**Background**

Food packers use short-stroke pushers to clamp, stop and nudge packs. They run the lines and pay for the repairs. They need a compact double-acting pneumatic cylinder with its own guide, so that a tool can be bolted on without a separate slide. It stands in splashes and is hosed down daily.

**Goals**

- Stroke 10 mm, with a working push of 530 N at 6 bar.
- Carry a 10 kg tool, which loads the tool face with 100 N sideways.
- Speed up to 500 mm/s, with soft stops at both ends that can be set for different tools on the machine.
- The tool turns no more than 0.15 degrees either way about the stroke.
- Report electrically when the tool is back.
- Wash water runs off.
- Fitters replace seals on site with hand tools.
- Works cost near 180 euros, with fittings and switch.

**Constraints**

- 3,000 a year.
- At most 240 mm long with the tool out, 140 mm wide and 110 mm deep, fittings included, hoses and cable excluded.
- At most 4 kg.
- Filtered air, 2 to 12 bar, through 8 mm tube; the stores keep G1/4 fittings.
- 24 V DC, three-pin M8 plug, PNP signal.
- The rear takes ISO 15552 brackets of size 40: four M6 on a 38 mm square, round a 35 mm spigot 4 mm high.
- The machine frame has four M8 screws on 40 by 50 mm, and two 6 mm dowels 40 mm apart.
- Tools have four M8 screws on 32 by 44 mm, and two 6 mm dowels 40 mm apart.
- The maker machines, grinds, cuts and bends sheet, welds and assembles. Suppliers cast, forge, mould, extrude, sinter, stamp and coat, and sell standard seals, bearings and pneumatic parts.

## Design

**What the air and the tool ask for**

A 32 mm bore gives 804 mm² × 0.6 MPa = 482 N, less than the 530 N wanted. A 40 mm bore gives 1,257 × 0.6 = 754 N, so the work takes 70% and the rest covers friction and acceleration. It also suits the size 40 brackets. With a 16 mm rod the return force is 1,056 × 0.6 = 633 N. At 12 bar the thrust is 1,508 N, and the structure is sized for that.

The moving parts weigh about 1.3 kg. With a 10 kg tool at 0.5 m/s they carry ½ × 11.3 × 0.5² = 1.4 J. Stopping that within a 10 mm stroke is the harder half of the job.

**One block guides and closes the cylinder**

The obvious layout is a standard cylinder bolted to a guide block. A second end cap as long as the rear one adds 33 mm. The drive would then measure about 267 mm over its fittings, and the limit is 240. So the guide housing is also the front cap: the barrel sits on its rear face, and the front port and cushion lie inside it.

The piston rod and two 20 mm guide rods lie in one row. The guide rods are 88 mm apart, so their rear ends pass the 54 mm square barrel with 7 mm to spare. The ports look out of the broad side. On the narrow side, a 31.5 mm flow valve on the 120 mm housing would break the 140 mm width limit.

Bored out, the housing holds about 550 cm³. That is 4.3 kg in stainless steel, over the whole allowance, and 1.5 kg in aluminium. It is cut from extruded 6063, which brings the sloping flanks and the mounting pad with it. The pad is milled as the datum for the guide bores.

**Keeping the tool straight**

Ball bushes run with less play, but they need hardened shafts and lose their grease under a hose. Polymer sleeve bushes are cheap and run on plain stainless 304. Each guide rod has two, 25 mm long, with centres 62 mm apart. The tool face stands 70 mm ahead of the front centre, so 100 N becomes 100 × 132 / 62 = 213 N there. If one guide bush takes it all, the pressure is 213 / (20 × 25) = 0.43 MPa.

The rods are ground to 19.99 h6 and the pressed bushes have E10 bores, so the clearance is 0.05 to 0.147 mm. At worst the plate turns 0.147 / 88 rad, or 0.10 degrees, either way.

Three rods fixed in one plate would bind. Only the upper guide rod is located; the seats of the other two have 0.5 mm of play, and their screws clamp them where the bushes put them. The plate is 14 mm of milled 6061.

**Stopping 11 kg in 10 mm**

Rubber alone loses: a polyurethane buffer of this size is good for an estimated 0.7 J. Outside shock absorbers add length and dirt traps. The trapped air has to brake.

Each piston face carries a 20 mm boss in a floating seal. An ordinary cushion works only near the end, which is too late here. These bosses stand 20 mm out of the piston, so their full diameter stays in the seal all the way, and exhaust always leaves past a needle. Supply air lifts the seal 0.8 mm and passes round it.

Half a turn opens the needle 0.25 mm, about 0.94 mm². Choked air leaves at some 200 m/s at chamber density, so 188 cm³/s over a 942 mm² ring gives about 0.2 m/s. The buffers then take ½ × 11.3 × 0.2² = 0.23 J.

**Barrel, cap and what holds them**

The barrel's 37 mm is the sum of a 15 mm piston, the stroke, two 1.5 mm buffer gaps and two 4.5 mm spigots. Its wall is 3 mm, so 12 bar gives 1.2 × 20 / 3 = 8 MPa. It is extruded 6063, which lets the piston's magnet act through it.

The rear cap has a chamber, four deep corner holes, a port and a spigot. Milled from solid it would be slow. Over five years 15,000 caps share one die, so the cost aim decides for an A380 pressure die casting. It is impregnated after machining, because a porous wall would leak. Three pockets cored from the rear keep its walls even, but open they would hold some 3 cm³ of wash water each. Moulded polyurethane plugs, 0.3 mm wider than the pockets, close them flush with the rear face. Sealant fills the three small recesses beside the port.

Four stainless M6 tie rods hold the stack. At 12 bar each carries 1,508 / 4 = 377 N, and 3 N m on its nut preloads it to 3 / (0.2 × 0.006) = 2,500 N. The sleeve nuts stand 0.2 mm proud of the cap, so a bracket bears on them and its screws' preload stays out of the tie rods.

**Air, signal and cover**

Bushes, seals, O-rings, magnet, socket plugs, flow valves, elbows and switch are bought. An exhaust-throttling valve sits in each G1/4 port, with an elbow for 8 mm tube. The switch clamps to a rail on the barrel. Its element lies 6 mm behind the magnet with the plate in and 16 mm behind it with the plate out. One cable runs to the M8 plug, and nothing electric is inside.

A shroud of 2 mm aluminium covers part of the upper side and the two open M8 threads nearest the plate on the port face. Laser cutting and bending suit 3,000 a year; a stamping tool would not pay.

**Building it and opening it again**

Bushes, spacers, wipers and seals go into the housing, then the needle and tie rods. The piston is stacked on its rod, tightened with one self-locking nut, and pushed in from behind. Barrel and cap follow, the cap with its plugs in, and the sleeve nuts close them. The guide rods slide in, the plate goes on, and its screws are tightened with the plate in: located rod, floating rod, piston rod. Plugs then close the key sockets in the guide rods' rear ends, and sealant goes into the rail's gaps and the cap's recesses. The outside fittings come last.

For new piston seals the fitter takes off the tool, the rear fittings, the piston rod's plate screw and four sleeve nuts. The guide wipers snap out once the plate and rods are off; the socket plugs are prised out first, to let the key in.

**Check against the brief**

- Stroke 10 mm: met.
- Push 530 N at 6 bar: met, 754 N before friction.
- 10 kg, 100 N sideways: met for the guide bushes with the load at the tool face, 0.43 MPa at most, where acetal bushes bear some 7 MPa at rest. The piston rod's bush is drawn with only 0.04 mm of clearance, less than theirs, so it can share the side load. The wear of all the bushes is to be tested, as are tools whose weight hangs further out.
- 500 mm/s: missed with a 10 kg tool, which the needles must hold to about 0.2 m/s, as they throttle the whole stroke. Does the buyer accept 10 mm in 0.05 s instead of 0.02 s with that tool, or should outside shock absorbers be worked out, at a cost in length, of which 6 mm is left? The model has none. With light tools, to be tested.
- Soft stops: adjustable at both ends, to be tested. Needles set too far open leave the buffer more than it can take: with a 10 kg tool its 0.7 J is reached at 0.35 m/s, and the needles' travel allows more. Settings for each tool weight must be worked out and marked on the drive before release.
- Turning: met when new, 0.10 degrees of play either way; wear to be tested.
- Signal: to be tested on the first article, as it depends on the magnet's field at the switch.
- Length 234 mm, width 123 mm, depth 96 mm: met.
- Mass: met, estimated at 3.44 kg.
- 2 to 12 bar: strength met in the barrel, with 8 MPa where 6063-T6 yields at about 170, and in the tie rods, with about 2.9 of the 9 kN each can bear; the cap's cast walls, the buffers under full thrust, leaks at 18 bar and smooth running at 2 bar to be tested.
- Tube, ports, plug, brackets, frame and tool patterns: met. The casting's pockets break the 35 mm spigot, which still locates on three sides.
- Wash-down: partly missed, the rest to be tested. The flanks shed water, but where no bracket is fitted the sleeve nuts' open threads hold some 0.4 cm³ each. Before release, push-in plugs must close their 6 mm key sockets too; the model lacks these. Nor is the shroud sealed: the two M8 holes behind it, blanked only from the pad side, can hold some 2 cm³ each and need flush set screws, which aren't in the model yet. Push-in plugs close the cap's pockets and the key sockets in the guide rods, and sealant, which isn't drawn, closes the rail's gaps and the recesses beside the rear port. Open, all of these would hold water, so the hold of plugs and sealant under the hose is what the test must show.
- Repair with hand tools: met.
- Cost: not costed; suppliers' prices and shop times must be added up against the 180 euros before release. The extrusions, the die-cast cap, the plain bushes and the bent shroud serve it.

The gap behind the plate closes from 37 to 27 mm. With the buffer's 1.5 mm squeezed flat, 25.5 mm stay open, and the least ISO 13854 allows for a finger is 25 mm; rods 15 mm shorter would close the gap to 12 mm and trap one. Only at the soft lips round the rods, which stand up to 2 mm proud of the housing, is it less, 23.5 mm. A hand needs 100 mm, and its edge can still reach in as far as the rods, so the machine must guard the gap.

design.py (build123d, millimetres) builds the pieces and their assembly, and ends with product, the parts list, where each made piece names the folder of its shop programs. Its other words: bodies: what moves as one, the first standing still; joins: how the copies of a body hold; joints: a tree, each at 0 in the pose drawn; holds_by: the pair that keeps a setting, or hand, or load; flexible: thin and springy; stops: copies that meet at the end of a range; cables: drawn only; order: each copy with the way it comes from, and how far; show: about six seconds of the product at work; yearly: how many are made in a year; spec: the ratings, loads, sizes and flows of such a product; drives: what moves each axis; tools: tool points with their payload. Part 1 of 2:

FILE: design.py
"""Guided pneumatic drive: 40 mm bore, 10 mm stroke, adjustable cushions, with flow valves, switch and shroud.

Pieces are built with the stroke along their Z. In the product the stroke lies along Y, the housing's
front face is y = 0, the ports look to -x, and the yoke plate stands fully out.
"""

from math import cos, hypot, radians, sin, sqrt, tan

from build123d import *


# Cylinder
BORE = 40
STROKE = 10
ROD_D = 16  # ISO 15552
GUIDE_D = 20
GUIDE_PITCH = 88
RUN_FIT = 0.04  # comes off the piston rod
GUIDE_FIT = 0.01  # comes off the guide rods; their E10 bushes bring the rest of the running clearance
EDGE = 0.5
LEAD = 0.3  # lead-in of holes and spigots
SEAL_RAMP = 20  # degrees, wherever a lip seal is pushed over an edge
PRESS_FIT = 0.04  # inside the bought elbows
BUSH_FIT = 0.12  # oversize of the polymer bushes in their H7 seats
SOFT_FIT = 0.3  # oversize of polyurethane rings and plugs in their seats
M8, M8_PITCH, M8_CORE, M8_CLEAR = 8, 1.25, 6.8, 9
M6_CORE, M3, M3_CORE = 5, 3, 2.5
TAP_ROOM = 4  # drilled beyond a blind thread
POINT_ANGLE = 140  # drill points

# Guide housing
HOUSING_L = 100
HOUSING_W = 120
HOUSING_T = 59
SHOULDER = 33
FLANK_ANGLE = 16
CORNER_R = 10
PAD_H = 3
PAD_R = 1
MOUNT_ROWS = (20, 60)
MOUNT_PITCH = 50
MOUNT_THREAD_L = 16
DOWEL_D = 6  # H7
DOWEL_DEPTH = 8
SPOT_D, SPOT_DEPTH = 19, 0.3  # spot face for the valve's sealing ring
GUIDE_BUSH_D, GUIDE_BUSH_L = 23, 25  # ISO 3547 plain sleeve
GUIDE_BUSH_PLAY = 0.04  # its bore is E10 after pressing, this much over at the least
SPACER_D, SPACER_WALL = 22.8, 1
ROD_BUSH_D, ROD_BUSH_L, ROD_FLANGE_D, ROD_FLANGE_T = 18, 17, 24, 1  # ISO 3547
WIPER_D, WIPER_SEAT, WIPER_MOUTH_D, WIPER_RIM = 28, 5, 25.5, 1.5  # groove and retaining rim of ISO 6195 type A
WIPER_PROUD = 1.5
ROD_SEAL_D, ROD_SEAL_SEAT, ROD_SEAL_PROUD = 26, 8, 2
SNAP_D, SNAP_FROM, SNAP_W = 28, 2, 2  # groove for the rod seal's bead

# Barrel and rear cap, ISO 15552
BARREL_L = 37
BARREL_R = 23
BARREL_RAMP_L = 1.8  # lead-in for the piston's lips and the O-rings
CAP_L = 33
CAP_SQUARE = 54
TIE_PITCH = 38  # ISO 15552 TG
LOBE_W = 13
VALLEY_R = 1
LOBE_EDGE_R = 1
CAP_DRAFT = 1
CAP_EDGE_R = 0.6
CORE_DRAFT = 1.5
CAP_CORE_D, CAP_CORE_R, CAP_BORED_L = 23.4, 2, 6  # the cored chamber, and how far behind the seam it is bored
POCKET_R, POCKET_W, POCKET_ARC, POCKET_FLOOR = 17.5, 6.2, 62, 5.5  # cored from the rear, to keep the walls even
POCKET_FROM, POCKET_PITCH = -92, 91  # degrees: the first pocket's place, and the step to the next
POCKET_PLUG_L = 6
RECESSES = (((8, -10.5), 16, 10, 90), ((-5, -27), 16, 6, 12), ((-6, -3.5), 16, 3, 0))  # cored beside the port: place, length, width, turn
RECESS_FLOOR = 17  # from the axis
CAP_PORT_FACE = 26.2
PILOT_D, PILOT_L = 35, 4  # ISO 15552 B and VA
TIE_D, TIE_HOLE, CAP_TIE_HOLE = 6, 6.6, 6.3
TIE_ROD_L, TIE_DEPTH, TIE_THREAD_L, TIE_TAP_L = 68, 14, 16, 15.5
SLEEVE_D, SLEEVE_L, SLEEVE_HOLE = 9, 24, 9.2
SLEEVE_PROUD = 0.2  # a bracket bears on the nuts, so its screws' preload stays out of the tie rods
SLEEVE_EDGE = 0.15  # small, to keep the seat wide
SLEEVE_KEY, SLEEVE_KEY_L = 6.1, 4

# Cushion end, the same in housing and cap
SPIGOT_L, SPIGOT_EDGE = 4.5, 0.2
SPIGOT_D = BORE - 0.08
GROOVE_D, GROOVE_FROM, GROOVE_W = 37.7, 1.7, 2  # for O-ring 37 x 1.5
CUSHION_BORE = 24
CUSHION_SEAL_D, CUSHION_SEAL_L, CUSHION_LIP = 28, 7, 2  # the groove
CHECK_LIFT, CHECK_GAP, CHECK_RIBS = 0.8, 0.8, 6  # the ring's float, and the air way that its ribs keep open
HOUSING_CHAMBER, CAP_CHAMBER = 35, 30  # depths behind the seam
PORT_D, PORT_PITCH, PORT_CORE = 13.16, 1.337, 11.8  # G1/4, ISO 228
PORT_THREAD_L, PORT_DRILL_L, PORT_PASSAGE = 11, 13.2, 7
PASSAGE_END = 4  # from the axis
HOUSING_PORT = (0, -13.5)  # across and along, from the middle of the seam
CAP_PORT = (-6, -14)
NEEDLE_ACROSS = 9
HOUSING_NEEDLE, CAP_NEEDLE = -30, -25
BYPASS_D, BYPASS_X = 3, 13.7
NEEDLE_BORE, NEEDLE_BORE_L, NEEDLE_MOUTH_D = 8, 6, 11
NEEDLE_D, NEEDLE_PITCH, NEEDLE_CORE, NEEDLE_THREAD_X = 5, 0.5, 4.5, 12.9
SEAT_D, SEAT_X = 2.5, 11.7
NEEDLE_LIFT, NEEDLE_OPEN = 1.25, 0.25  # full travel, and the setting for the full payload
NEEDLE_HEAD_L, NEEDLE_GROOVE_D, NEEDLE_GROOVE_W = 3, 6.4, 1.4  # for O-ring 6 x 1
NEEDLE_THREAD_FROM, NEEDLE_RELIEF, NEEDLE_RELIEF_D = 2, 1, 4.2
NEEDLE_TIP_D, NEEDLE_NECK_D, NEEDLE_HEAD_D, NEEDLE_CONE = 1, 3.2, 7.9, 60
SLOT_L, SLOT_W, SLOT_DEPTH = 4.5, 1, 1.5  # for a 3 mm screwdriver
CLIP_T, CLIP_GROOVE_D, CLIP_GROOVE_W, CLIP_FROM = 0.8, 8.4, 0.9, 0.7  # DIN 472 for an 8 mm bore

# Piston
HALF_L = 7.5
PISTON_D = 39.6
U_RING_D, U_RING_FROM, U_RING_W = 32, 3.1, 3.5
WEAR_RING_D, WEAR_RING_W = 36, 4
MAGNET_D, MAGNET_HOLE, MAGNET_W = WEAR_RING_D, 25, 3  # it also backs the wear ring
RING_PLAY = 0.15  # each side of magnet and wear ring
STUD_D, STUD_L, STUD_THREAD_L = 10, 50, 16
STUD_SEAL_D, STUD_SEAL_W = 12.3, 2  # for O-ring 10 x 1.5
BUFFER_D, BUFFER_T, BUFFER_PROUD = 30, 2, 1.5
BUFFER_PADS, BUFFER_PAD_R, BUFFER_PAD_W, BUFFER_PAD_ARC = 8, 13.6, 2.8, 28
BOSS_D, CUSHION_L, BOSS_TAPER_L, BOSS_TIP_D = 20, 20, 2, 18.5  # its full diameter stays in the seal over the whole stroke
BOSS_HOLE, BOSS_COLLAR = 10.1, 4
BOSS_FOOT_D, BOSS_FOOT_L = 17, 1.7  # the step above it squeezes the buffer by 15%

# Yoke plate and rods
PLATE_T = 14
PLATE_W = 119
PLATE_GAP = 37  # closes to 27, which spares a finger but not a hand, so the machine that takes the drive must guard it
ROD_SEAT = 2
SEAT_FLOAT = 0.5  # play of the lower guide rod and the piston rod in their seats
GUIDE_L = 146
GUIDE_RAMP_L = 1.5  # lead-in for the wipers
GUIDE_KEY, GUIDE_KEY_L, GUIDE_PILOT_D, GUIDE_PILOT_L = 8.1, 6, 8, 9  # socket for an 8 mm key in the free end
SOCKET_PLUG_L, SOCKET_PLUG_HEAD_D, SOCKET_PLUG_HEAD_T = 5, 13, 1
ROD_THREAD_L = 19
ROD_FLATS, ROD_FLATS_L = 13, 9  # ISO 15552
ROD_NECK_D, ROD_NECK_L = 15, 9.5  # under the rod seal's free lip, so that no edge of the flats meets it
HEAD_BORE_D, HEAD_BORE_L = 14, 8.2
TOOL_HOLES = (32, 44)
TOOL_DOWEL_PITCH = 40

# Sensor rail, as (out from the axis, half width)
SLOT_FLOOR, SLOT_MOUTH, SLOT_RIB = (23, 5), (25.5, 3.6), 6.5
RAIL_NECK, RAIL_HEAD = (28.5, 3), (31.5, 4.6)
RAIL_LIFT, RAIL_L, RAIL_R = 0.4, 36.6, 0.4
RAIL_SCREW_L, RAIL_SCREW_INSET = 8, 6

# Switch
SWITCH_X = (-41, -27.5)
SWITCH_Y = (118, 152)
SWITCH_Z = (6.5, 12)
SWITCH_SCREW = (-35.6, 130.5)
SWITCH_SCREW_D, SWITCH_BUSH_L = 2.5, 2.5
SWITCH_LAMP = (-38.7, 144)
SWITCH_TAB_Y = (127, 137.5)
JAW_W, JAW_TOP, JAW_BOTTOM = 11, -0.5, -6.6
CABLE_D = 2.9

# Shroud
SHROUD_T = 2
SHROUD_R = 3
SHROUD_FROM, SHROUD_L = 15, 59
SHROUD_GAP = 1
SHROUD_TOP = (-15.5, 21)
SHROUD_FACET, SHROUD_FACET_ANGLE = 8, 25
SHROUD_KNEE = 35.5
SHROUD_FLAP, SHROUD_FLAP_ANGLE = 11, 25  # its tip stays short of the pad's plane
SHROUD_HEM = -36
SHROUD_CORNER_R = 6
NOTCH_Z, NOTCH_DEPTH, NOTCH_R = (-14, -4), 10, 3  # reaches the front needle

# Flow valves and elbows
VALVE_D, VALVE_RING_T, VALVE_BODY_TO, VALVE_HEX, VALVE_L = 20, 2, 25, 17, 31.5
VALVE_COLLAR_D, VALVE_COLLAR_L, VALVE_EDGE = 18, 1.2, 0.8
OUTLET_D, OUTLET_AT, OUTLET_L, OUTLET_FLAT = 19, 14, 26, 8
PIPE_THREAD_L = 8
ELBOW_HEX, ELBOW_HEX_FROM, ELBOW_HEX_TO, ELBOW_H, ELBOW_NECK_D = 14, 1.5, 7, 18, 10.5
COLLAR_D, COLLAR_FROM, COLLAR_TO, RELEASE_D, ELBOW_L = 13.6, 10.5, 20, 12.2, 23.8
ELBOW_SEAM, ELBOW_GATE_D, ELBOW_GATE_X = 0.4, 1.5, 5.5
SWIVEL_D, SWIVEL_L, CARTRIDGE_D, CARTRIDGE_L, RELEASE_STEM_D = 9, 6, 11, 6, 9.4
TUBE_D, TUBE_DEPTH, AIR_WAY = 8, 13, 6  # 8 mm push-in tube, ISO 14743
FRONT_ELBOW_TURN = 103
REAR_VALVE_TURN, REAR_ELBOW_TURN = 170, -90

# Places that follow from the sizes
AXIS_Z = HOUSING_W / 2
CAP_Y = HOUSING_L + BARREL_L
PISTON_Y = HOUSING_L + SPIGOT_L + BUFFER_PROUD + HALF_L
ROD_END_Y = -PLATE_GAP - ROD_SEAT
ROD_L = PISTON_Y - HALF_L + BUFFER_T - BOSS_COLLAR - ROD_END_Y
BOSS_L = CUSHION_L + BUFFER_T
BUFFER_HOLE = BOSS_FOOT_D - SOFT_FIT
RAMP = tan(radians(SEAL_RAMP))
WIPER_BORE_L = WIPER_RIM + WIPER_SEAT
SPACER_L = HOUSING_L - 2 * (WIPER_BORE_L + GUIDE_BUSH_L)
HOUSING_PORT_FACE = HOUSING_T / 2 - SPOT_DEPTH
SLEEVE_SEAT = SLEEVE_L - SLEEVE_PROUD
ROD_SEAL_BORE_L = ROD_SEAL_SEAT + ROD_FLANGE_T
MAGNET_SEAT_D = MAGNET_HOLE - 2 * RING_PLAY
NEEDLE_L = CAP_PORT_FACE - CLIP_FROM - CLIP_T - NEEDLE_LIFT - SEAT_X
RAIL_SCREWS = (RAIL_SCREW_INSET, RAIL_L - RAIL_SCREW_INSET)
TIES = [(sx * TIE_PITCH / 2, sy * TIE_PITCH / 2) for sx, sy in ((1, 1), (-1, 1), (-1, -1), (1, -1))]
TOOL_THREADS = [(sx * TOOL_HOLES[0] / 2, sy * TOOL_HOLES[1] / 2) for sx, sy in ((1, 1), (-1, 1), (-1, -1), (1, -1))]
GUIDES = [(0, side * GUIDE_PITCH / 2) for side in (1, -1)]
ROD_SEATS = [(GUIDES[0], GUIDE_D + SEAT_FLOAT), ((0, 0), ROD_NECK_D + SEAT_FLOAT), (GUIDES[1], GUIDE_D)]
MOUNTS = [(row, side * MOUNT_PITCH / 2) for row in MOUNT_ROWS for side in (1, -1)]
UP, DOWN = (Align.CENTER, Align.CENTER, Align.MIN), (Align.CENTER, Align.CENTER, Align.MAX)
CUT = Mode.SUBTRACT


def outline(corners, plane=Plane.XY):
    """A sketch through corners (u, v) or (u, v, radius)."""
    with BuildSketch(plane) as sketch:
        with BuildLine():
            Polyline(*[c[:2] for c in corners], close=True)
        make_face()
        for u, v, *radius in corners:
            if radius and radius[0]:
                fillet(sketch.vertices().sort_by_distance((u, v, 0))[0], radius[0])
    return sketch.sketch


def half_section(corners):
    """The sketch that a round piece is revolved from; corners are (diameter, z)."""
    return outline([(d / 2, *rest) for d, *rest in corners], Plane.XZ)


def point_length(d):
    return d / 2 / tan(radians(POINT_ANGLE / 2))


def bored(d, depth, lead=0.0):
    """A flat-bottomed hole down from each current place, with a lead-in chamfer."""
    Cylinder(d / 2, depth, align=DOWN, mode=CUT)
    if lead:
        Cone(d / 2, d / 2 + lead, lead, align=DOWN, mode=CUT)


def drilled(d, depth, lead=0.0):
    """A blind hole that ends in the drill's point."""
    bored(d, depth, lead)
    with Locations((0, 0, -depth)):
        Cone(0, d / 2, point_length(d), align=DOWN, mode=CUT)


def from_side(x, across, along):
    """The place of a hole that enters the face at x."""
    return Plane((x, across, along), x_dir=(0, 1, 0), z_dir=(1 if x > 0 else -1, 0, 0)).location


def hex_socket(top, across_flats, depth):
    with BuildSketch(Plane.XY.offset(top)) as socket:
        RegularPolygon(across_flats / 2, 6, major_radius=False)
    extrude(socket.sketch, -depth, mode=CUT)


def hexagon(across_flats, z0, z1, turn=0):
    """A spanner hexagon with its corners chamfered at 30 degrees."""
    corner = across_flats / cos(radians(30))
    drop = (corner - across_flats) / 2 * tan(radians(30))
    with BuildPart() as head:
        with BuildSketch(Plane.XY.offset(z0)):
            RegularPolygon(across_flats / 2, 6, major_radius=False, rotation=turn)
        extrude(amount=z1 - z0)
        revolve(half_section([(0, z0), (corner + 1, z0), (corner + 1, z1 - 1.5 * drop), (across_flats - 0.6, z1), (0, z1)]), mode=Mode.INTERSECT)
    return head.part


def guide_corners(width, pad=0):
    """Section of housing and yoke plate: sloping flanks that shed water, and the mounting pad."""
    side = HOUSING_T / 2
    top = side - (width / 2 - SHOULDER) * tan(radians(FLANK_ANGLE))
    right = [(side + pad, SHOULDER, PAD_R), (side, SHOULDER, PAD_R)] if pad else [(side, SHOULDER, CORNER_R)]
    half = [*right, (top, width / 2, CORNER_R), (-top, width / 2, CORNER_R), (-side, SHOULDER, CORNER_R)]
    return half + [(x, -y, r) for x, y, r in reversed(half)]


def lobed_section(port_side):
    """Four lobes round the tie rods; on the port side the cap is "flat" and the barrel has the rail's "slot"."""
    lobe_r = (CAP_SQUARE - TIE_PITCH) / 2
    reach = TIE_PITCH / sqrt(2)
    with BuildSketch() as section:
        with PolarLocations(reach, 4, start_angle=45):
            Circle(lobe_r)
        for angle in (45, -45):
            Rectangle(2 * reach, 2 * lobe_r, rotation=angle)
        with PolarLocations(0, 4):
            notch = LOBE_W / sqrt(2)
            Polygon((notch, 0), (notch + BORE, -BORE), (notch + BORE, BORE), align=None, mode=CUT)
        Circle(BARREL_R)
        if port_side == "flat":
            with Locations((-CAP_SQUARE / 2, 0)):
                Rectangle(2 * lobe_r, TIE_PITCH, align=(Align.MIN, Align.CENTER))
        fillet([v for v in section.vertices() if abs(hypot(v.X, v.Y) - BARREL_R) < 0.01 and abs(v.Y) > 1], VALLEY_R)
        edge = hypot(reach + sqrt(lobe_r**2 - (LOBE_W / 2) ** 2), LOBE_W / 2)
        fillet([v for v in section.vertices() if abs(hypot(v.X, v.Y) - edge) < 0.01], LOBE_EDGE_R)
        if port_side == "slot":
            (floor, wide), (mouth, narrow) = SLOT_FLOOR, SLOT_MOUTH
            with Locations((-mouth, 0)):
                Rectangle(mouth, 2 * SLOT_RIB, align=(Align.MIN, Align.CENTER))
            Polygon((-floor, -wide), (-floor, wide), (-mouth, narrow), (-mouth, -narrow), align=None, mode=CUT)
            fillet([v for v in section.vertices() if abs(v.X + mouth) < 0.01 and abs(v.Y) < SLOT_RIB + 0.01], RAIL_R)
    return section.sketch


def cushion_end(face, port, needle, chamber):
    """Spigot, cushion chamber, port, bypass and needle seat, on a piece whose seam with the barrel is z = 0."""
    lip = SPIGOT_L - CUSHION_LIP
    revolve(half_section([
        (0, 0), (SPIGOT_D, 0), (SPIGOT_D, GROOVE_FROM), (GROOVE_D, GROOVE_FROM), (GROOVE_D, GROOVE_FROM + GROOVE_W),
        (SPIGOT_D, GROOVE_FROM + GROOVE_W), (SPIGOT_D, SPIGOT_L - SPIGOT_EDGE), (SPIGOT_D - 2 * SPIGOT_EDGE, SPIGOT_L), (0, SPIGOT_L)]))
    with Locations((0, 0, SPIGOT_L)):
        bored(CUSHION_BORE, SPIGOT_L + chamber, LEAD)
    with Locations((0, 0, lip)):
        bored(CUSHION_SEAL_D, CUSHION_SEAL_L)
    with Locations((-BYPASS_X, NEEDLE_ACROSS, SPIGOT_L)):
        drilled(BYPASS_D, SPIGOT_L - needle)
    with Locations(from_side(-face, *port)):
        bored(PORT_D, PORT_THREAD_L, LEAD)
        drilled(PORT_CORE, PORT_DRILL_L)
        bored(PORT_PASSAGE, face - PASSAGE_END)
    with Locations(from_side(-CAP_PORT_FACE, NEEDLE_ACROSS, needle)):
        bored(NEEDLE_BORE, NEEDLE_BORE_L, LEAD)
        bored(NEEDLE_D, CAP_PORT_FACE - NEEDLE_THREAD_X)
        bored(NEEDLE_CORE, CAP_PORT_FACE - SEAT_X)
        bored(SEAT_D, CAP_PORT_FACE - PASSAGE_END)
        with Locations((0, 0, -CLIP_FROM)):
            bored(CLIP_GROOVE_D, CLIP_GROOVE_W)


def make_guide_housing():
    """Origin in the rear face. It guides the rods and is the cylinder's front cap."""
    side = HOUSING_T / 2
    front = Plane.XY.offset(-HOUSING_L).reverse().location
    with BuildPart() as housing:
        extrude(outline(guide_corners(HOUSING_W, PAD_H)), HOUSING_L, dir=(0, 0, -1))
        chamfer(housing.edges().filter_by(Plane.XY), EDGE)
        with Locations(from_side(-side, *HOUSING_PORT)):
            bored(SPOT_D, SPOT_DEPTH)
        cushion_end(HOUSING_PORT_FACE, HOUSING_PORT, HOUSING_NEEDLE, HOUSING_CHAMBER)
        with Locations(from_side(-side, NEEDLE_ACROSS, HOUSING_NEEDLE)):
            bored(NEEDLE_MOUTH_D, side - CAP_PORT_FACE)
        for end in (Location(), front):
            with Locations(end), Locations(*GUIDES):
                bored(WIPER_MOUTH_D, WIPER_BORE_L, LEAD)
                with Locations((0, 0, -WIPER_RIM)):
                    bored(WIPER_D, WIPER_SEAT)
                with Locations((0, 0, -WIPER_BORE_L)):
                    bored(GUIDE_BUSH_D, HOUSING_L / 2, EDGE)
        with Locations(front):
            bored(ROD_SEAL_D, ROD_SEAL_BORE_L, EDGE)
            with Locations((0, 0, -SNAP_FROM)):
                bored(SNAP_D, SNAP_W)
            with Locations((0, 0, -ROD_SEAL_BORE_L)):
                bored(ROD_BUSH_D, HOUSING_L, EDGE)
        with Locations(*TIES):
            bored(TIE_D, TIE_TAP_L, LEAD)
            drilled(M6_CORE, TIE_TAP_L + TAP_ROOM)
        for face in (-side, side + PAD_H):
            with Locations(*[from_side(face, across, row - HOUSING_L) for row, across in MOUNTS]):
                bored(M8, MOUNT_THREAD_L, LEAD)
                bored(M8_CORE, HOUSING_T)
        with Locations(*[from_side(side + PAD_H, 0, row - HOUSING_L) for row in MOUNT_ROWS]):
            drilled(DOWEL_D, DOWEL_DEPTH, LEAD)
    return housing.part


def cap_shell():
    """The cap's outside as it leaves the die."""
    with BuildPart() as shell:
        extrude(lobed_section("flat"), CAP_L, dir=(0, 0, -1), taper=CAP_DRAFT)
        fillet(shell.faces().sort_by(Axis.Z)[0].edges(), CAP_EDGE_R)
    return shell.part


def cap_cores():
    """Cores out the chamber from the barrel's side, and three pockets between ribs from the rear."""
    top, foot = SPIGOT_L + 1, -CAP_L - PILOT_L - 1
    tip = CAP_CORE_D - 2 * (top + CAP_CHAMBER) * tan(radians(CORE_DRAFT))
    revolve(half_section([(0, top), (CAP_CORE_D, top), (tip, -CAP_CHAMBER, CAP_CORE_R), (0, -CAP_CHAMBER)]), mode=CUT)
    with BuildPart(mode=Mode.PRIVATE) as core:
        with BuildSketch(Plane.XY.offset(foot)):
            with BuildLine(mode=Mode.PRIVATE) as arc:
                CenterArc((0, 0), POCKET_R, -POCKET_ARC / 2, POCKET_ARC)
            SlotArc(arc.edge(), POCKET_W)
        extrude(amount=-foot - POCKET_FLOOR, dir=(0, 0, 1), taper=CORE_DRAFT)
        fillet(core.faces().sort_by(Axis.Z)[-1].edges(), CAP_CORE_R / 2)
    with PolarLocations(0, 3, start_angle=POCKET_FROM, angular_range=3 * POCKET_PITCH):
        add(core.part, mode=CUT)


def cap_recess(at, length, width, turn):
    """A core that the die's slide carries beside the port."""
    with BuildPart() as core:
        with BuildSketch(Plane.YZ.offset(-CAP_SQUARE / 2)):
            with Locations(at):
                SlotOverall(length, width, rotation=turn)
        extrude(amount=CAP_SQUARE / 2 - RECESS_FLOOR, taper=2 * CORE_DRAFT)
        fillet(core.faces().sort_by(Axis.X)[-1].edges(), CAP_EDGE_R)
    return core.part


def make_rear_cap():
    """A cored pressure die casting. Origin in the seam with the barrel."""
    rear = Plane.XY.offset(-CAP_L).reverse().location
    with BuildPart() as cap:
        add(cap_shell())
        split(bisect_by=Plane.YZ.offset(-CAP_PORT_FACE))
        revolve(half_section([(0, -CAP_L), (PILOT_D, -CAP_L), (PILOT_D, EDGE - CAP_L - PILOT_L), (PILOT_D - 2 * EDGE, -CAP_L - PILOT_L), (0, -CAP_L - PILOT_L)]))
        cushion_end(CAP_PORT_FACE, CAP_PORT, CAP_NEEDLE, CAP_BORED_L)
        cap_cores()
        add([cap_recess(*recess) for recess in RECESSES], mode=CUT)
        with Locations(rear), Locations(*TIES):
            bored(SLEEVE_HOLE, SLEEVE_SEAT, LEAD)
            bored(CAP_TIE_HOLE, CAP_L)
    return cap.part


def make_pocket_plug():
    """Keeps wash water out of a pocket. Origin in the cap's rear face; it follows the core's draft inward."""
    mouth = POCKET_W - 2 * (PILOT_L + 1) * tan(radians(CORE_DRAFT))
    with BuildPart() as plug:
        with BuildSketch():
            with BuildLine(mode=Mode.PRIVATE) as arc:
                CenterArc((0, 0), POCKET_R, -POCKET_ARC / 2, POCKET_ARC)
            SlotArc(arc.edge(), mouth + SOFT_FIT)
        extrude(amount=POCKET_PLUG_L, dir=(0, 0, 1), taper=CORE_DRAFT)
    return plug.part


def make_barrel():
    mouth = BORE + 2 * BARREL_RAMP_L * RAMP
    with BuildPart() as barrel:
        extrude(lobed_section("slot"), BARREL_L)
        revolve(half_section([(0, 0), (mouth, 0), (BORE, BARREL_RAMP_L), (BORE, BARREL_L - BARREL_RAMP_L), (mouth, BARREL_L), (0, BARREL_L)]), mode=CUT)
        with Locations(*TIES):
            Hole(TIE_HOLE / 2)
    return barrel.part


def make_bush_spacer():
    """Keeps a guide rod's two bushes apart in their through bore."""
    with BuildPart() as spacer:
        Cylinder(SPACER_D / 2, SPACER_L, align=UP)
        Hole(SPACER_D / 2 - SPACER_WALL)
    return spacer.part


def make_yoke_plate():
    """Origin in the tool face. The upper guide rod locates it; the other two rods find their places in their bushes."""
    with BuildPart() as plate:
        extrude(outline(guide_corners(PLATE_W)), PLATE_T)
        chamfer(plate.edges().filter_by(Plane.XY), EDGE)
        for at, d in ROD_SEATS:
            with Locations((*at, PLATE_T)):
                bored(d, ROD_SEAT, LEAD)
        with Locations(Plane.XY.reverse().location):
            with Locations((0, 0), *GUIDES):
                CounterBoreHole(M8_CLEAR / 2, HEAD_BORE_D / 2, HEAD_BORE_L)
            with Locations(*TOOL_THREADS):
                CounterSinkHole(M8 / 2, M8 / 2 + LEAD, counter_sink_angle=90)
            with GridLocations(TOOL_DOWEL_PITCH, 1, 2, 1):
                CounterSinkHole(DOWEL_D / 2, DOWEL_D / 2 + LEAD, counter_sink_angle=90)
    return plate.part


def tapped_end():
    """M8 for the plate's screw, in the end at z = 0."""
    with Locations(Plane.XY.reverse().location):
        bored(M8, ROD_THREAD_L, EDGE)
        drilled(M8_CORE, ROD_THREAD_L + TAP_ROOM)


def make_guide_rod():
    """A key in its free end holds it against the plate's screw."""
    d = GUIDE_D - GUIDE_FIT
    with BuildPart() as rod:
        revolve(half_section([(0, 0), (d - 2 * LEAD, 0), (d, LEAD), (d, GUIDE_L - GUIDE_RAMP_L), (d - 2 * GUIDE_RAMP_L * RAMP, GUIDE_L), (0, GUIDE_L)]))
        tapped_end()
        with Locations((0, 0, GUIDE_L)):
            drilled(GUIDE_PILOT_D, GUIDE_PILOT_L, 2 * EDGE)
        hex_socket(GUIDE_L, GUIDE_KEY, GUIDE_KEY_L)
    return rod.part


def make_piston_rod():
    d, stud, end = ROD_D - RUN_FIT, STUD_D - RUN_FIT, ROD_L + STUD_L
    with BuildPart() as rod:
        revolve(half_section([
            (0, 0), (ROD_NECK_D - 2 * LEAD, 0), (ROD_NECK_D, LEAD), (ROD_NECK_D, ROD_NECK_L), (d, ROD_NECK_L + (d - ROD_NECK_D) / 2 / RAMP),
            (d, ROD_L - LEAD), (d - 2 * LEAD, ROD_L), (stud, ROD_L), (stud, end - STUD_THREAD_L),
            (STUD_D, end - STUD_THREAD_L), (STUD_D, end - 1), (STUD_D - 2, end), (0, end)]))
        tapped_end()
        with Locations(*[(0, side * (ROD_FLATS + ROD_D) / 2, 0) for side in (1, -1)]):
            Box(ROD_D, ROD_D, ROD_FLATS_L, align=UP, mode=CUT)
    return rod.part


def make_piston_half():
    """Origin in the middle of the piston; the half lies above."""
    floor, play = HALF_L - BUFFER_T, RING_PLAY
    with BuildPart() as half:
        revolve(half_section([
            (STUD_D, 0), (MAGNET_SEAT_D, 0), (MAGNET_SEAT_D, MAGNET_W / 2 + play), (WEAR_RING_D, MAGNET_W / 2 + play),
            (WEAR_RING_D, WEAR_RING_W / 2 + play), (PISTON_D, WEAR_RING_W / 2 + play), (PISTON_D, U_RING_FROM),
            (U_RING_D, U_RING_FROM), (U_RING_D, U_RING_FROM + U_RING_W), (PISTON_D, U_RING_FROM + U_RING_W),
            (PISTON_D, HALF_L - LEAD), (PISTON_D - 2 * LEAD, HALF_L), (STUD_D, HALF_L)]))
        with Locations((0, 0, HALF_L)):
            bored(BUFFER_D, BUFFER_T, LEAD)
        with Locations((0, 0, floor)):
            bored(STUD_SEAL_D, STUD_SEAL_W, LEAD)
    return half.part


def boss_blank():
    """A cushion boss, from its foot on the piston at z = 0 to its tapered tip."""
    return half_section([
        (BOSS_HOLE, 0), (BOSS_FOOT_D - 2 * LEAD, 0), (BOSS_FOOT_D, LEAD), (BOSS_FOOT_D, BOSS_FOOT_L), (BOSS_D, BOSS_FOOT_L),
        (BOSS_D, BOSS_L - BOSS_TAPER_L), (BOSS_TIP_D, BOSS_L), (BOSS_HOLE, BOSS_L)])


def make_front_boss():
    """A sleeve over the rod; its collar is clamped at the rod's shoulder."""
    with BuildPart() as boss:
        revolve(boss_blank())
        with Locations((0, 0, BOSS_L)):
            bored(ROD_D, BOSS_L - BOSS_COLLAR, LEAD)
    return boss.part


def make_rear_boss():
    with BuildPart() as boss:
        revolve(boss_blank())
        with Locations((0, 0, BOSS_L)):
            bored(BOSS_HOLE, BOSS_L, LEAD)
    return boss.part


def make_buffer():
    """A ring of 95 Shore A, held in its recess by the boss's step, with arc-shaped pads that let air reach the whole piston face."""
    with BuildPart() as buffer:
        Cylinder((BUFFER_D + SOFT_FIT) / 2, BUFFER_T, align=UP)
        Hole(BUFFER_HOLE / 2)
        with BuildSketch(Plane.XY.offset(BUFFER_T)):
            with BuildLine(mode=Mode.PRIVATE) as arc:
                CenterArc((0, 0), BUFFER_PAD_R, -BUFFER_PAD_ARC / 2, BUFFER_PAD_ARC)
            with PolarLocations(0, BUFFER_PADS):
                SlotArc(arc.edge(), BUFFER_PAD_W)
        extrude(amount=BUFFER_PROUD)
    return buffer.part


def make_tie_rod():
    """Hard-drawn rod of class A2-70, which bears 9 kN. Its full shank also clocks the barrel."""
    with BuildPart() as rod:
        Cylinder(TIE_D / 2, TIE_ROD_L, align=UP)
        chamfer(rod.edges().filter_by(GeomType.CIRCLE), EDGE)
    return rod.part


def make_sleeve_nut():
    """Its free thread is the M6 mounting hole of ISO 15552, for 8 N m at most; its end is the bracket's seat."""
    with BuildPart() as nut:
        Cylinder(SLEEVE_D / 2, SLEEVE_L, align=UP)
        chamfer(nut.edges().filter_by(GeomType.CIRCLE), SLEEVE_EDGE)
        with Locations(Plane.XY.reverse().location):
            CounterSinkHole(TIE_D / 2, TIE_D / 2 + SLEEVE_EDGE, counter_sink_angle=90)
        hex_socket(SLEEVE_L, SLEEVE_KEY, SLEEVE_KEY_L)
    return nut.part


def needle_corners():
    """From the tip up; z = 0 is where the cone shuts on its seat."""
    head, top, start = NEEDLE_L - NEEDLE_HEAD_L, NEEDLE_L, NEEDLE_THREAD_FROM
    land, relief = (NEEDLE_HEAD_L - NEEDLE_GROOVE_W) / 2, head - NEEDLE_RELIEF
    tip, neck = ((d - SEAT_D) / 2 / tan(radians(NEEDLE_CONE / 2)) for d in (NEEDLE_TIP_D, NEEDLE_NECK_D))
    return [(0, tip), (NEEDLE_TIP_D, tip), (NEEDLE_NECK_D, neck), (NEEDLE_NECK_D, start),
            (NEEDLE_RELIEF_D, start), (NEEDLE_D, start + (NEEDLE_D - NEEDLE_RELIEF_D) / 2), (NEEDLE_D, relief), (NEEDLE_RELIEF_D, relief), (NEEDLE_RELIEF_D, head),
            (NEEDLE_HEAD_D, head), (NEEDLE_HEAD_D, head + land), (NEEDLE_GROOVE_D, head + land), (NEEDLE_GROOVE_D, top - land), (NEEDLE_HEAD_D, top - land),
            (NEEDLE_HEAD_D, top), (0, top)]


def make_cushion_needle():
    with BuildPart() as needle:
        revolve(half_section(needle_corners()))
        with BuildSketch(Plane.XY.offset(NEEDLE_L)):
            SlotOverall(SLOT_L, SLOT_W)
        extrude(amount=-SLOT_DEPTH, mode=CUT)
    return needle.part


def rail_corners():
    """A dovetail foot for the barrel's slot, and a dovetail head for the switch."""
    (floor, wide), (mouth, narrow) = SLOT_FLOOR, SLOT_MOUTH
    flank = lambda out: wide - (out - floor) * (wide - narrow) / (mouth - floor)
    neck = floor + (wide - RAIL_NECK[1]) * (mouth - floor) / (wide - narrow)
    half = [(floor + RAIL_LIFT, flank(floor + RAIL_LIFT), RAIL_R), (neck, RAIL_NECK[1], 0), (*RAIL_NECK, 0), (*RAIL_HEAD, RAIL_R)]
    return [(-out, w, r) for out, w, r in half] + [(-out, -w, r) for out, w, r in reversed(half)]


def make_sensor_rail():
    with BuildPart() as rail:
        extrude(outline(rail_corners()), RAIL_L)
        with Locations(*[from_side(-RAIL_HEAD[0], 0, along) for along in RAIL_SCREWS]):
            Hole(M3 / 2)
    return rail.part


def shroud_path():
    """The shroud's inner face, from the hem of its leg over the housing to the tip of its flap."""
    leg, top = -HOUSING_T / 2, HOUSING_W / 2 + SHROUD_GAP
    left, right = SHROUD_TOP
    facet, flap = radians(SHROUD_FACET_ANGLE), radians(SHROUD_FLAP_ANGLE)
    return [(leg, SHROUD_HEM), (leg, SHROUD_KNEE), (left - SHROUD_FACET * cos(facet), top - SHROUD_FACET * sin(facet)),
            (left, top), (right, top), (right + SHROUD_FLAP * cos(flap), top - SHROUD_FLAP * sin(flap))]


def make_shroud():
    """Origin on the cylinder's axis, in the shroud's rear edge."""
    path = shroud_path()
    with BuildPart() as shroud:
        with BuildSketch():
            with BuildLine():
                FilletPolyline(*path, radius=SHROUD_R)
                offset(amount=SHROUD_T, side=Side.LEFT)
            make_face()
        extrude(amount=SHROUD_L)
        ends = [e for e in shroud.edges().filter_by(Plane.XY) if abs(e.length - SHROUD_T) < 0.01]
        fillet(ends, SHROUD_CORNER_R)
        with Locations(*[from_side(path[0][0], across, SHROUD_FROM + SHROUD_L - row) for row, across in MOUNTS[2:]]):
            Cylinder(M8_CLEAR / 2, 4 * SHROUD_T, mode=CUT)
        with BuildSketch(Plane.YZ.offset(path[0][0])):
            with Locations((sum(NOTCH_Z) / 2, 0)):
                RectangleRounded(NOTCH_Z[1] - NOTCH_Z[0], 2 * NOTCH_DEPTH, NOTCH_R)
        extrude(amount=2 * SHROUD_T, both=True, mode=CUT)
    return shroud.part


# Bought seals and bearings

def ring(corners):
    with BuildPart() as piece:
        revolve(half_section(corners))
    return piece.part


def make_guide_bush():
    """The bore is drawn as it is after pressing."""
    bore, d = GUIDE_D + GUIDE_BUSH_PLAY, GUIDE_BUSH_D + BUSH_FIT
    return ring([(bore, 0), (d, 0), (d, GUIDE_BUSH_L - 1), (d - 0.8, GUIDE_BUSH_L), (bore, GUIDE_BUSH_L)])


def make_rod_bush():
    d = ROD_BUSH_D + BUSH_FIT
    return ring([(ROD_D, 0), (ROD_FLANGE_D, 0), (ROD_FLANGE_D, ROD_FLANGE_T), (d, ROD_FLANGE_T), (d, ROD_BUSH_L - 1), (d - 0.8, ROD_BUSH_L), (ROD_D, ROD_BUSH_L)])


def make_guide_wiper():
    """Its plain body snaps in behind the housing's rim, and so it also shuts in the bush."""
    d, lip = WIPER_D + SOFT_FIT, GUIDE_D - 0.7
    return ring([(d, WIPER_RIM), (d, WIPER_BORE_L), (GUIDE_D + 1, WIPER_BORE_L), (GUIDE_D + 1, WIPER_RIM), (lip, 0.5 - WIPER_PROUD), (lip, -WIPER_PROUD),
                 (GUIDE_D + 2, -WIPER_PROUD), (WIPER_MOUTH_D - 0.5, WIPER_RIM)])


def make_rod_seal():
    lip, heel = ROD_D - 0.7, ROD_SEAL_SEAT
    return ring([(ROD_SEAL_D, 0), (ROD_SEAL_D, SNAP_FROM), (SNAP_D - 0.2, SNAP_FROM), (SNAP_D - 0.2, SNAP_FROM + 0.8), (ROD_SEAL_D, SNAP_FROM + SNAP_W),
                 (ROD_SEAL_D, heel - 2.5), (ROD_SEAL_D + 0.7, heel - 0.5), (ROD_SEAL_D - 2, heel), (ROD_D + 5, heel - 3), (ROD_D + 2, heel), (lip, heel - 0.5),
                 (ROD_D + 0.4, heel - 3.5), (ROD_D + 0.4, 0), (lip, 0.5 - ROD_SEAL_PROUD), (lip, -ROD_SEAL_PROUD), (ROD_D + 1.5, -ROD_SEAL_PROUD), (ROD_D + 5, 0)])


def make_u_ring():
    w, mean = U_RING_W - 0.25, (BORE + U_RING_D) / 2
    return ring([(U_RING_D, 0), (BORE - 0.6, 0), (BORE + 0.7, w - 0.4), (BORE - 1.4, w), (mean, 1.4), (U_RING_D + 1.4, w), (U_RING_D - 0.6, w - 0.4)])


def make_cushion_seal():
    """A check valve: trapped air presses its face, z = 0, onto the groove's wall; supply air lifts it onto its ribs and passes round it."""
    d, length = CUSHION_SEAL_D - 2 * CHECK_GAP, CUSHION_SEAL_L - CHECK_LIFT
    top = length - CHECK_GAP
    with BuildPart() as seal:
        revolve(half_section([(BOSS_D + 2.4, 0), (d, 0), (d, top), (CUSHION_BORE, top), (BOSS_D + 3.4, 2.6), (BOSS_D + 1.2, 4.6), (BOSS_D - 0.8, 4.2), (BOSS_D - 0.8, 3.5)]))
        with Locations((0, 0, length)), PolarLocations(CUSHION_SEAL_D / 2 - 0.1, CHECK_RIBS):
            Box(1.6, 2, length - 1, align=(Align.MAX, Align.CENTER, Align.MAX))
    return seal.part


def make_wear_ring():
    """Scarf-cut, so that no pressure is trapped between the U-rings."""
    with BuildPart() as band:
        Cylinder(BORE / 2 - RUN_FIT, WEAR_RING_W)
        Hole(WEAR_RING_D / 2)
        with Locations((BORE / 2, 0, 0)):
            Box(BORE / 4, 1, 3 * WEAR_RING_W, rotation=(30, 0, 0), mode=CUT)
    return band.part


def make_magnet():
    with BuildPart() as magnet:
        Cylinder(MAGNET_D / 2, MAGNET_W)
        Hole(MAGNET_HOLE / 2)
    return magnet.part


def make_o_ring(bore, cord):
    with BuildPart() as o_ring:
        Torus((bore + cord) / 2, cord / 2)
    return o_ring.part


# Bought fasteners

def shank(d, length):
    revolve(half_section([(0, 0), (d, 0), (d, min(0.6, d * 0.12) - length), (d - 2 * min(0.6, d * 0.12), -length), (0, -length)]))


def make_socket_screw(d, length, head_d, key):
    with BuildPart() as screw:
        Cylinder(head_d / 2, d, align=UP)
        chamfer(screw.edges().sort_by(Axis.Z)[-1], d / 12)
        hex_socket(d, key, 0.55 * d)
        shank(d, length)
    return screw.part


def make_dome_screw(length, height):
    """M8 with a 14 mm domed head."""
    with BuildPart() as screw:
        with BuildSketch(Plane.XZ):
            with BuildLine():
                Polyline((2.9, height), (0, height), (0, 0), (7, 0), (7, 0.15 * height))
                RadiusArc((7, 0.15 * height), (2.9, height), -36 / height)
            make_face()
        revolve()
        shank(M8, length)
        hex_socket(height, 5, 0.6 * height)
    return screw.part


def make_set_screw():
    with BuildPart() as screw:
        shank(M3, RAIL_SCREW_L)
        hex_socket(0, 1.5, 3)
    return screw.part


def make_piston_nut():
    with BuildPart() as nut:
        add(hexagon(16, 0, 8.4))
        with Locations((0, 0, 8.4)):
            Cone(7.5, 6.4, 3, align=UP)  # collar round the nylon ring
        Hole(STUD_D / 2)
    return nut.part


def make_socket_plug():
    """Keeps wash water out of a guide rod's key socket; z = 0 is the rod's end."""
    with BuildPart() as plug:
        Cylinder(SOCKET_PLUG_HEAD_D / 2, SOCKET_PLUG_HEAD_T, align=UP)
        chamfer(plug.edges().sort_by(Axis.Z)[-1], SOCKET_PLUG_HEAD_T / 2)
        with BuildSketch():
            RegularPolygon((GUIDE_KEY + SOFT_FIT) / 2, 6, major_radius=False)
        extrude(amount=-SOCKET_PLUG_L)
    return plug.part


def make_circlip():
    """As it sits in its groove; a screwdriver passes between the lugs."""
    lugs = PolarLocations(2.95, 2, start_angle=-50, angular_range=200)
    with BuildPart() as clip:
        with BuildSketch():
            Circle(CLIP_GROOVE_D / 2)
            with Locations((0.15, 0)):
                Circle(3.25, mode=CUT)
            with lugs:
                Circle(1.15)
            Rectangle(CLIP_GROOVE_D, 2.4, align=(Align.MIN, Align.CENTER), mode=CUT)
            with lugs:
                Circle(0.5, mode=CUT)
        extrude(amount=-CLIP_T)
    return clip.part


# Bought flow valve: z = 0 is the port face, and the outlet points along X.

def make_valve_bolt():
    """The hollow bolt, with the slotted throttle screw in its head."""
    with BuildPart() as bolt:
        waist, head = (OUTLET_AT - 4, OUTLET_AT + 4), VALVE_BODY_TO + VALVE_COLLAR_L
        revolve(half_section([
            (0, -PIPE_THREAD_L), (PORT_D - 1.4, -PIPE_THREAD_L), (PORT_D, 0.7 - PIPE_THREAD_L), (PORT_D, waist[0]), (PORT_D - 3, waist[0]),
            (PORT_D - 3, waist[1]), (PORT_D, waist[1]), (PORT_D, VALVE_BODY_TO),
            (VALVE_COLLAR_D, VALVE_BODY_TO), (VALVE_COLLAR_D, head), (0, head)]))
        add(hexagon(VALVE_HEX, head, VALVE_L, 15))
        with Locations((0, 0, waist[1])):
            bored(PORT_PASSAGE, VALVE_L)
        with Locations((0, 0, OUTLET_AT)):
            Cylinder(AIR_WAY / 2, VALVE_D, rotation=(0, 90, 0), mode=CUT)
        with Locations((0, 0, VALVE_L)):
            bored(8, 2)
            Cylinder(3.3, 2, align=DOWN)
            Box(8, 1, 1.2, align=DOWN, mode=CUT)
    return bolt.part


def make_valve_body():
    """A banjo, round behind the bolt and square toward the outlet."""
    r = VALVE_D / 2
    with BuildPart() as body:
        with BuildSketch(Plane.XY.offset(VALVE_RING_T)) as section:
            Rectangle(OUTLET_FLAT, VALVE_D, align=(Align.MIN, Align.CENTER))
            fillet(section.vertices().group_by(Axis.X)[-1], 1)
            Circle(r)
        extrude(amount=VALVE_BODY_TO - VALVE_RING_T)
        fillet(body.edges().filter_by(Plane.XY), VALVE_EDGE)
        with Locations(from_side(OUTLET_L, 0, OUTLET_AT)):
            Cylinder(OUTLET_D / 2, OUTLET_L, align=DOWN)
        fillet(body.faces().sort_by(Axis.X)[-1].edges(), 1)
        with Locations(from_side(OUTLET_L, 0, OUTLET_AT)):
            bored(PORT_D, PORT_THREAD_L)
            bored(AIR_WAY, OUTLET_L)
        Hole(PORT_D / 2)
    return body.part


def make_valve_ring():
    """The sealing ring under the banjo, drawn before it is squeezed."""
    return ring([(PORT_D - 0.3, -0.2), (17.5, -0.2), (17.5, VALVE_RING_T + 0.2), (PORT_D - 0.3, VALVE_RING_T + 0.2)])


# Bought push-in elbow: z = 0 is the valve's outlet, and the tube socket points along X.

def make_elbow_stud():
    with BuildPart() as stud:
        revolve(half_section([(0, -PIPE_THREAD_L), (PORT_D - 1.4, -PIPE_THREAD_L), (PORT_D, 0.7 - PIPE_THREAD_L), (PORT_D, ELBOW_HEX_FROM), (0, ELBOW_HEX_FROM)]))
        add(hexagon(ELBOW_HEX, ELBOW_HEX_FROM, ELBOW_HEX_TO, 30))
        Hole(AIR_WAY / 2)
        with Locations((0, 0, ELBOW_HEX_TO)):
            bored(SWIVEL_D, SWIVEL_L)
    return stud.part


def make_elbow_body():
    foot, nose = ELBOW_HEX_TO - SWIVEL_L, 2.5
    with BuildPart() as body:
        with BuildLine() as path:
            FilletPolyline((0, 0, ELBOW_HEX_TO), (0, 0, ELBOW_H), (COLLAR_TO, 0, ELBOW_H), radius=ELBOW_NECK_D / 2 + 0.25)
        with BuildSketch(Plane.XY.offset(ELBOW_HEX_TO)):
            Circle(ELBOW_NECK_D / 2)
            with Locations((-ELBOW_NECK_D / 2, 0)):
                Rectangle(ELBOW_SEAM, ELBOW_SEAM, rotation=45)  # the mould's seam, along the back
        sweep(path=path.wire())
        revolve(half_section([
            (AIR_WAY, foot), (SWIVEL_D + PRESS_FIT, foot), (SWIVEL_D + PRESS_FIT, ELBOW_HEX_TO), (ELBOW_HEX - 1.2, ELBOW_HEX_TO),
            (ELBOW_HEX - 1.2, ELBOW_HEX_TO + 3), (ELBOW_NECK_D - 1, ELBOW_HEX_TO + 5), (AIR_WAY, ELBOW_HEX_TO + 5)]))
        with Locations(from_side(COLLAR_TO, 0, ELBOW_H)):
            with Locations((0, 0, -nose)):
                Cylinder(COLLAR_D / 2, COLLAR_TO - COLLAR_FROM - nose, align=DOWN)
            Cone(COLLAR_D / 2, COLLAR_D / 2 - 0.6, nose, align=DOWN)
        with Locations((COLLAR_FROM + 1, 0, ELBOW_H)):
            Box(6, 2.6, COLLAR_D / 2 - 0.2, align=(Align.MAX, Align.CENTER, Align.MIN))  # rib
        with Locations((ELBOW_GATE_X, 0, ELBOW_H + COLLAR_D / 2)):
            bored(ELBOW_GATE_D, 2)  # gate mark
        with BuildSketch(Plane.XY.offset(ELBOW_HEX_TO)):
            Circle(AIR_WAY / 2)
        sweep(path=path.wire(), mode=CUT)
        with Locations(from_side(COLLAR_TO, 0, ELBOW_H)):
            bored(TUBE_D, TUBE_DEPTH)
            bored(CARTRIDGE_D, CARTRIDGE_L)
    return body.part


def make_elbow_sleeve():
    """The steel cartridge that holds the grip teeth."""
    d, rim = CARTRIDGE_D + PRESS_FIT, RELEASE_D - 0.6
    return ring([(TUBE_D, -CARTRIDGE_L), (d, -CARTRIDGE_L), (d, 0), (rim, 0), (rim, 1.2), (RELEASE_STEM_D, 1.2), (RELEASE_STEM_D, -2),
                 (RELEASE_STEM_D + 0.6, -2), (RELEASE_STEM_D + 0.6, -4.5), (TUBE_D, -4.5)])


def make_release_ring():
    top, d = ELBOW_L - COLLAR_TO, RELEASE_STEM_D
    return ring([(TUBE_D, -3.5), (d, -3.5), (d + 0.6, -2), (d, -2), (d, 1.7), (RELEASE_D, 1.7), (RELEASE_D, top, 0.5), (TUBE_D, top)])


# Bought switch, built in the product's directions about the cylinder's axis.

def switch_hook(side):
    """The corners that bear on the upper (1) or lower (-1) flank of the rail's head."""
    return [(-RAIL_HEAD[0], side * RAIL_HEAD[1]), (-RAIL_NECK[0], side * RAIL_NECK[1])]


def make_switch_body():
    (x0, x1), (y0, y1), (z0, z1) = SWITCH_X, SWITCH_Y, SWITCH_Z
    with BuildPart() as body:
        extrude(outline([(x0, y0, 0.5), (x1, y0, 0.5), (x1, y1, 0.5), (x0, y1, 3)], Plane.XY.offset(z0)), z1 - z0)
        hook = [*switch_hook(1), (-RAIL_NECK[0], z0), (-RAIL_HEAD[0] - 1.7, z0), (-RAIL_HEAD[0] - 1.7, 0), (-RAIL_HEAD[0], 0)]
        extrude(outline(hook, Plane.XZ.offset(JAW_W / 2 - SWITCH_SCREW[1] + 2)), JAW_W + 4, dir=(0, 1, 0))
        with Locations((*SWITCH_SCREW, z1)):
            bored(2.7, z1)
        add([make_switch_lamp(), make_switch_tab()], mode=CUT)
    return body.part


def make_switch_lamp():
    with BuildPart() as lamp:
        with BuildSketch(Plane.XY.offset(SWITCH_Z[1])):
            with Locations(SWITCH_LAMP):
                SlotOverall(3.8, 2.8)
        extrude(amount=-1)
        with Locations((*SWITCH_LAMP, SWITCH_Z[1] - 1)):
            Box(3, 4, 1, align=DOWN)
    return lamp.part


def make_switch_tab():
    """The clip-on marker plate."""
    with BuildPart() as tab:
        with Locations((SWITCH_X[0], SWITCH_TAB_Y[0], SWITCH_Z[1] - 2)):
            Box(3, SWITCH_TAB_Y[1] - SWITCH_TAB_Y[0], 1.5, align=(Align.MAX, Align.MIN, Align.MAX))
        with Locations((SWITCH_X[0], sum(SWITCH_TAB_Y) / 2, SWITCH_Z[1] - 2.75)):
            Box(1, 6, 1, align=(Align.MIN, Align.CENTER, Align.CENTER))
            with Locations((1.5, 0, 0)):
                Box(1, 7, 2)
    return tab.part


def make_switch_jaw():
    """The screw draws it up: its toe grips the rail, and its heel bears on the switch."""
    x0, head, low = SWITCH_X[0] + 1, -RAIL_HEAD[0] - 0.2, JAW_BOTTOM
    with BuildPart() as jaw:
        corners = [*switch_hook(-1), (-RAIL_NECK[0], low), (x0, low), (x0, SWITCH_Z[0]), (x0 + 2, SWITCH_Z[0]), (x0 + 2, JAW_TOP), (head, JAW_TOP), (head, -RAIL_HEAD[1])]
        extrude(outline(corners, Plane.XZ.offset(-SWITCH_SCREW[1])), JAW_W / 2, both=True)
        with Locations(SWITCH_SCREW):
            Hole(SWITCH_SCREW_D / 2)
    return jaw.part


def make_switch_bush():
    return ring([(2.7, 0), (6, 0), (6, 0.4), (4.4, 0.4), (4.4, SWITCH_BUSH_L), (2.7, SWITCH_BUSH_L)])


def make_plug_grip():
    return ring([(0, 0), (4, 0), (4.6, 3), (8, 11, 6), (8, 18), (9, 19), (9, 25), (0, 25)])


def make_plug_nut():
    """M8 x 1 with three pins, IEC 61076-2-104."""
    with BuildPart() as nut:
        revolve(half_section([(0, 25), (9, 25), (9, 31), (8, 31), (8, 37), (5.6, 37), (5.6, 31), (0, 31)]))
        with Locations((0, 0, 31)), PolarLocations(1.7, 3, start_angle=0, angular_range=270):
            Cylinder(0.5, 5, align=UP)
    return nut.part


def make_cable_marker():
    with BuildPart() as marker:
        with BuildSketch():
            with Locations((0, 1)):
                RectangleRounded(10, 3, 1.2)
            Circle(CABLE_D / 2 + 1)
            Circle(CABLE_D / 2, mode=CUT)
        extrude(amount=12, both=True)
        with Locations((5, 1, -4)):
            Box(2.4, 2, 5)  # the catch of its lid
    return marker.part


def along(y, x=0, z=0, way=1):
    """On the stroke's axis or beside it, with the piece's Z to the rear (1) or the front (-1)."""
    return Location((x, y, AXIS_Z + z), (-90 * way, 0, 0))

def sideways(x, y, z, turn=0):
    """With the piece's Z out of the side that x lies on, and its X turned from upright."""
    return Location((x, y, AXIS_Z + z), (0, 90 if x > 0 else -90, 0)) * Rot(0, 0, turn)


def on_outlet(valve, turn):
    return valve * Location((OUTLET_L, 0, OUTLET_AT), (0, 90, 0)) * Rot(0, 0, turn)


def pointing(at, way):
    return Plane(at, x_dir=Vector(way).cross(Vector(0, 0, 1)), z_dir=way).location


FRONT_VALVE = sideways(-HOUSING_PORT_FACE, HOUSING_L + HOUSING_PORT[1], -HOUSING_PORT[0])
REAR_VALVE = sideways(-CAP_PORT_FACE, CAP_Y - CAP_PORT[1], CAP_PORT[0], REAR_VALVE_TURN)
VALVES = [FRONT_VALVE, REAR_VALVE]
ELBOWS = [on_outlet(FRONT_VALVE, FRONT_ELBOW_TURN), on_outlet(REAR_VALVE, REAR_ELBOW_TURN)]
SOCKETS = [elbow * Location((COLLAR_TO, 0, ELBOW_H), (0, 90, 0)) for elbow in ELBOWS]
NEEDLES = [(HOUSING_L + HOUSING_NEEDLE, -NEEDLE_ACROSS), (CAP_Y - CAP_NEEDLE, NEEDLE_ACROSS)]
SEAMS = [along(HOUSING_L), along(CAP_Y, way=-1)]
HALVES = [along(PISTON_Y, way=-1), along(PISTON_Y)]
GUIDE_MOUTHS = [along(y, x, z, way) for y, way in ((0, 1), (HOUSING_L, -1)) for x, z in GUIDES]
RAIL_Y = HOUSING_L + (BARREL_L - RAIL_L) / 2
SHROUD_X = -HOUSING_T / 2 - SHROUD_T
CABLE_EXIT = (-32.3, SWITCH_Y[1], AXIS_Z + sum(SWITCH_Z) / 2)
MARKER_AT, MARKER_WAY = (-79, 130, 64), (-18.5, -17.5, -10)
PLUG_AT, PLUG_WAY = (-97, 24.5, 4.5), (26, -23.5, 0)

if __name__ == "__main__":
    guide_bush, guide_wiper, guide_rod, tie_rod, sleeve_nut = make_guide_bush(), make_guide_wiper(), make_guide_rod(), make_tie_rod(), make_sleeve_nut()
    piston_half, u_ring, buffer, cushion_seal = make_piston_half(), make_u_ring(), make_buffer(), make_cushion_seal()
    barrel_ring, piston_ring, needle_ring = make_o_ring(37, 1.5), make_o_ring(10, 1.5), make_o_ring(6, 1)
    needle, circlip, plate_screw, set_screw = make_cushion_needle(), make_circlip(), make_socket_screw(8, 20, 13, 6), make_set_screw()
    valve_bolt, valve_body, valve_ring = make_valve_bolt(), make_valve_body(), make_valve_ring()
    elbow_stud, elbow_body, elbow_sleeve, release_ring = make_elbow_stud(), make_elbow_body(), make_elbow_sleeve(), make_release_ring()
    bush_spacer, shroud_screw, blanking_screw = make_bush_spacer(), make_dome_screw(16, 4.4), make_dome_screw(10, 2.6)
    pocket_plug, socket_plug = make_pocket_plug(), make_socket_plug()
    on_axis = Location((0, 0, AXIS_Z))
    assembly = Compound(children=[
        along(HOUSING_L) * make_guide_housing(),  # Guide housing-1
        along(HOUSING_L) * make_barrel(),  # Barrel-1
        along(CAP_Y, way=-1) * make_rear_cap(),  # Rear cap-1
        *[along(CAP_Y + CAP_L, way=-1) * Rot(0, 0, POCKET_FROM + k * POCKET_PITCH) * pocket_plug for k in range(3)],  # Pocket plug
        *[along(HOUSING_L - TIE_DEPTH, x, z) * tie_rod for x, z in TIES],  # Tie rod
        *[along(CAP_Y + CAP_L - SLEEVE_SEAT, x, z) * sleeve_nut for x, z in TIES],  # Sleeve nut
        *[mouth * Pos(0, 0, WIPER_BORE_L) * guide_bush for mouth in GUIDE_MOUTHS],  # Guide bush
        *[along(WIPER_BORE_L + GUIDE_BUSH_L, x, z) * bush_spacer for x, z in GUIDES],  # Bush spacer
        *[mouth * guide_wiper for mouth in GUIDE_MOUTHS],  # Guide wiper
        along(ROD_SEAL_SEAT) * make_rod_bush(),  # Rod bush-1
        along(0) * make_rod_seal(),  # Rod seal-1
        *[seam * Pos(0, 0, GROOVE_FROM + GROOVE_W / 2) * barrel_ring for seam in SEAMS],  # Barrel O-ring
        *[seam * Pos(0, 0, SPIGOT_L - CUSHION_LIP - CUSHION_SEAL_L) * cushion_seal for seam in SEAMS],  # Cushion seal
        *[sideways(-SEAT_X - NEEDLE_OPEN, y, z) * needle for y, z in NEEDLES],  # Cushion needle
        *[sideways(NEEDLE_HEAD_L / 2 - SEAT_X - NEEDLE_OPEN - NEEDLE_L, y, z) * needle_ring for y, z in NEEDLES],  # Needle O-ring
        *[sideways(CLIP_FROM - CAP_PORT_FACE, y, z) * circlip for y, z in NEEDLES],  # Needle circlip
        along(ROD_END_Y) * make_piston_rod(),  # Piston rod-1
        *[half * piston_half for half in HALVES],  # Piston half
        *[half * Pos(0, 0, U_RING_FROM) * u_ring for half in HALVES],  # Piston seal
        *[half * Pos(0, 0, HALF_L - BUFFER_T - STUD_SEAL_W / 2) * piston_ring for half in HALVES],  # Piston O-ring
        *[half * Pos(0, 0, HALF_L - BUFFER_T) * buffer for half in HALVES],  # Buffer
        along(PISTON_Y) * make_magnet(),  # Magnet-1
        along(PISTON_Y) * make_wear_ring(),  # Wear ring-1
        HALVES[0] * Pos(0, 0, HALF_L - BUFFER_T) * make_front_boss(),  # Front boss-1
        HALVES[1] * Pos(0, 0, HALF_L - BUFFER_T) * make_rear_boss(),  # Rear boss-1
        HALVES[1] * Pos(0, 0, HALF_L + CUSHION_L) * make_piston_nut(),  # Piston nut-1
        along(-PLATE_GAP - PLATE_T) * make_yoke_plate(),  # Yoke plate-1
        *[along(ROD_END_Y, x, z) * guide_rod for x, z in GUIDES],  # Guide rod
        *[along(ROD_END_Y + GUIDE_L, x, z) * socket_plug for x, z in GUIDES],  # Socket plug
        *[along(HEAD_BORE_L - PLATE_GAP - PLATE_T, x, z, -1) * plate_screw for x, z in (*GUIDES, (0, 0))],  # Plate screw
        along(RAIL_Y) * make_sensor_rail(),  # Sensor rail-1
        *[sideways(-SLOT_FLOOR[0] - RAIL_SCREW_L, RAIL_Y + at, 0) * set_screw for at in RAIL_SCREWS],  # Rail screw
        on_axis * make_switch_body(),  # Switch body-1
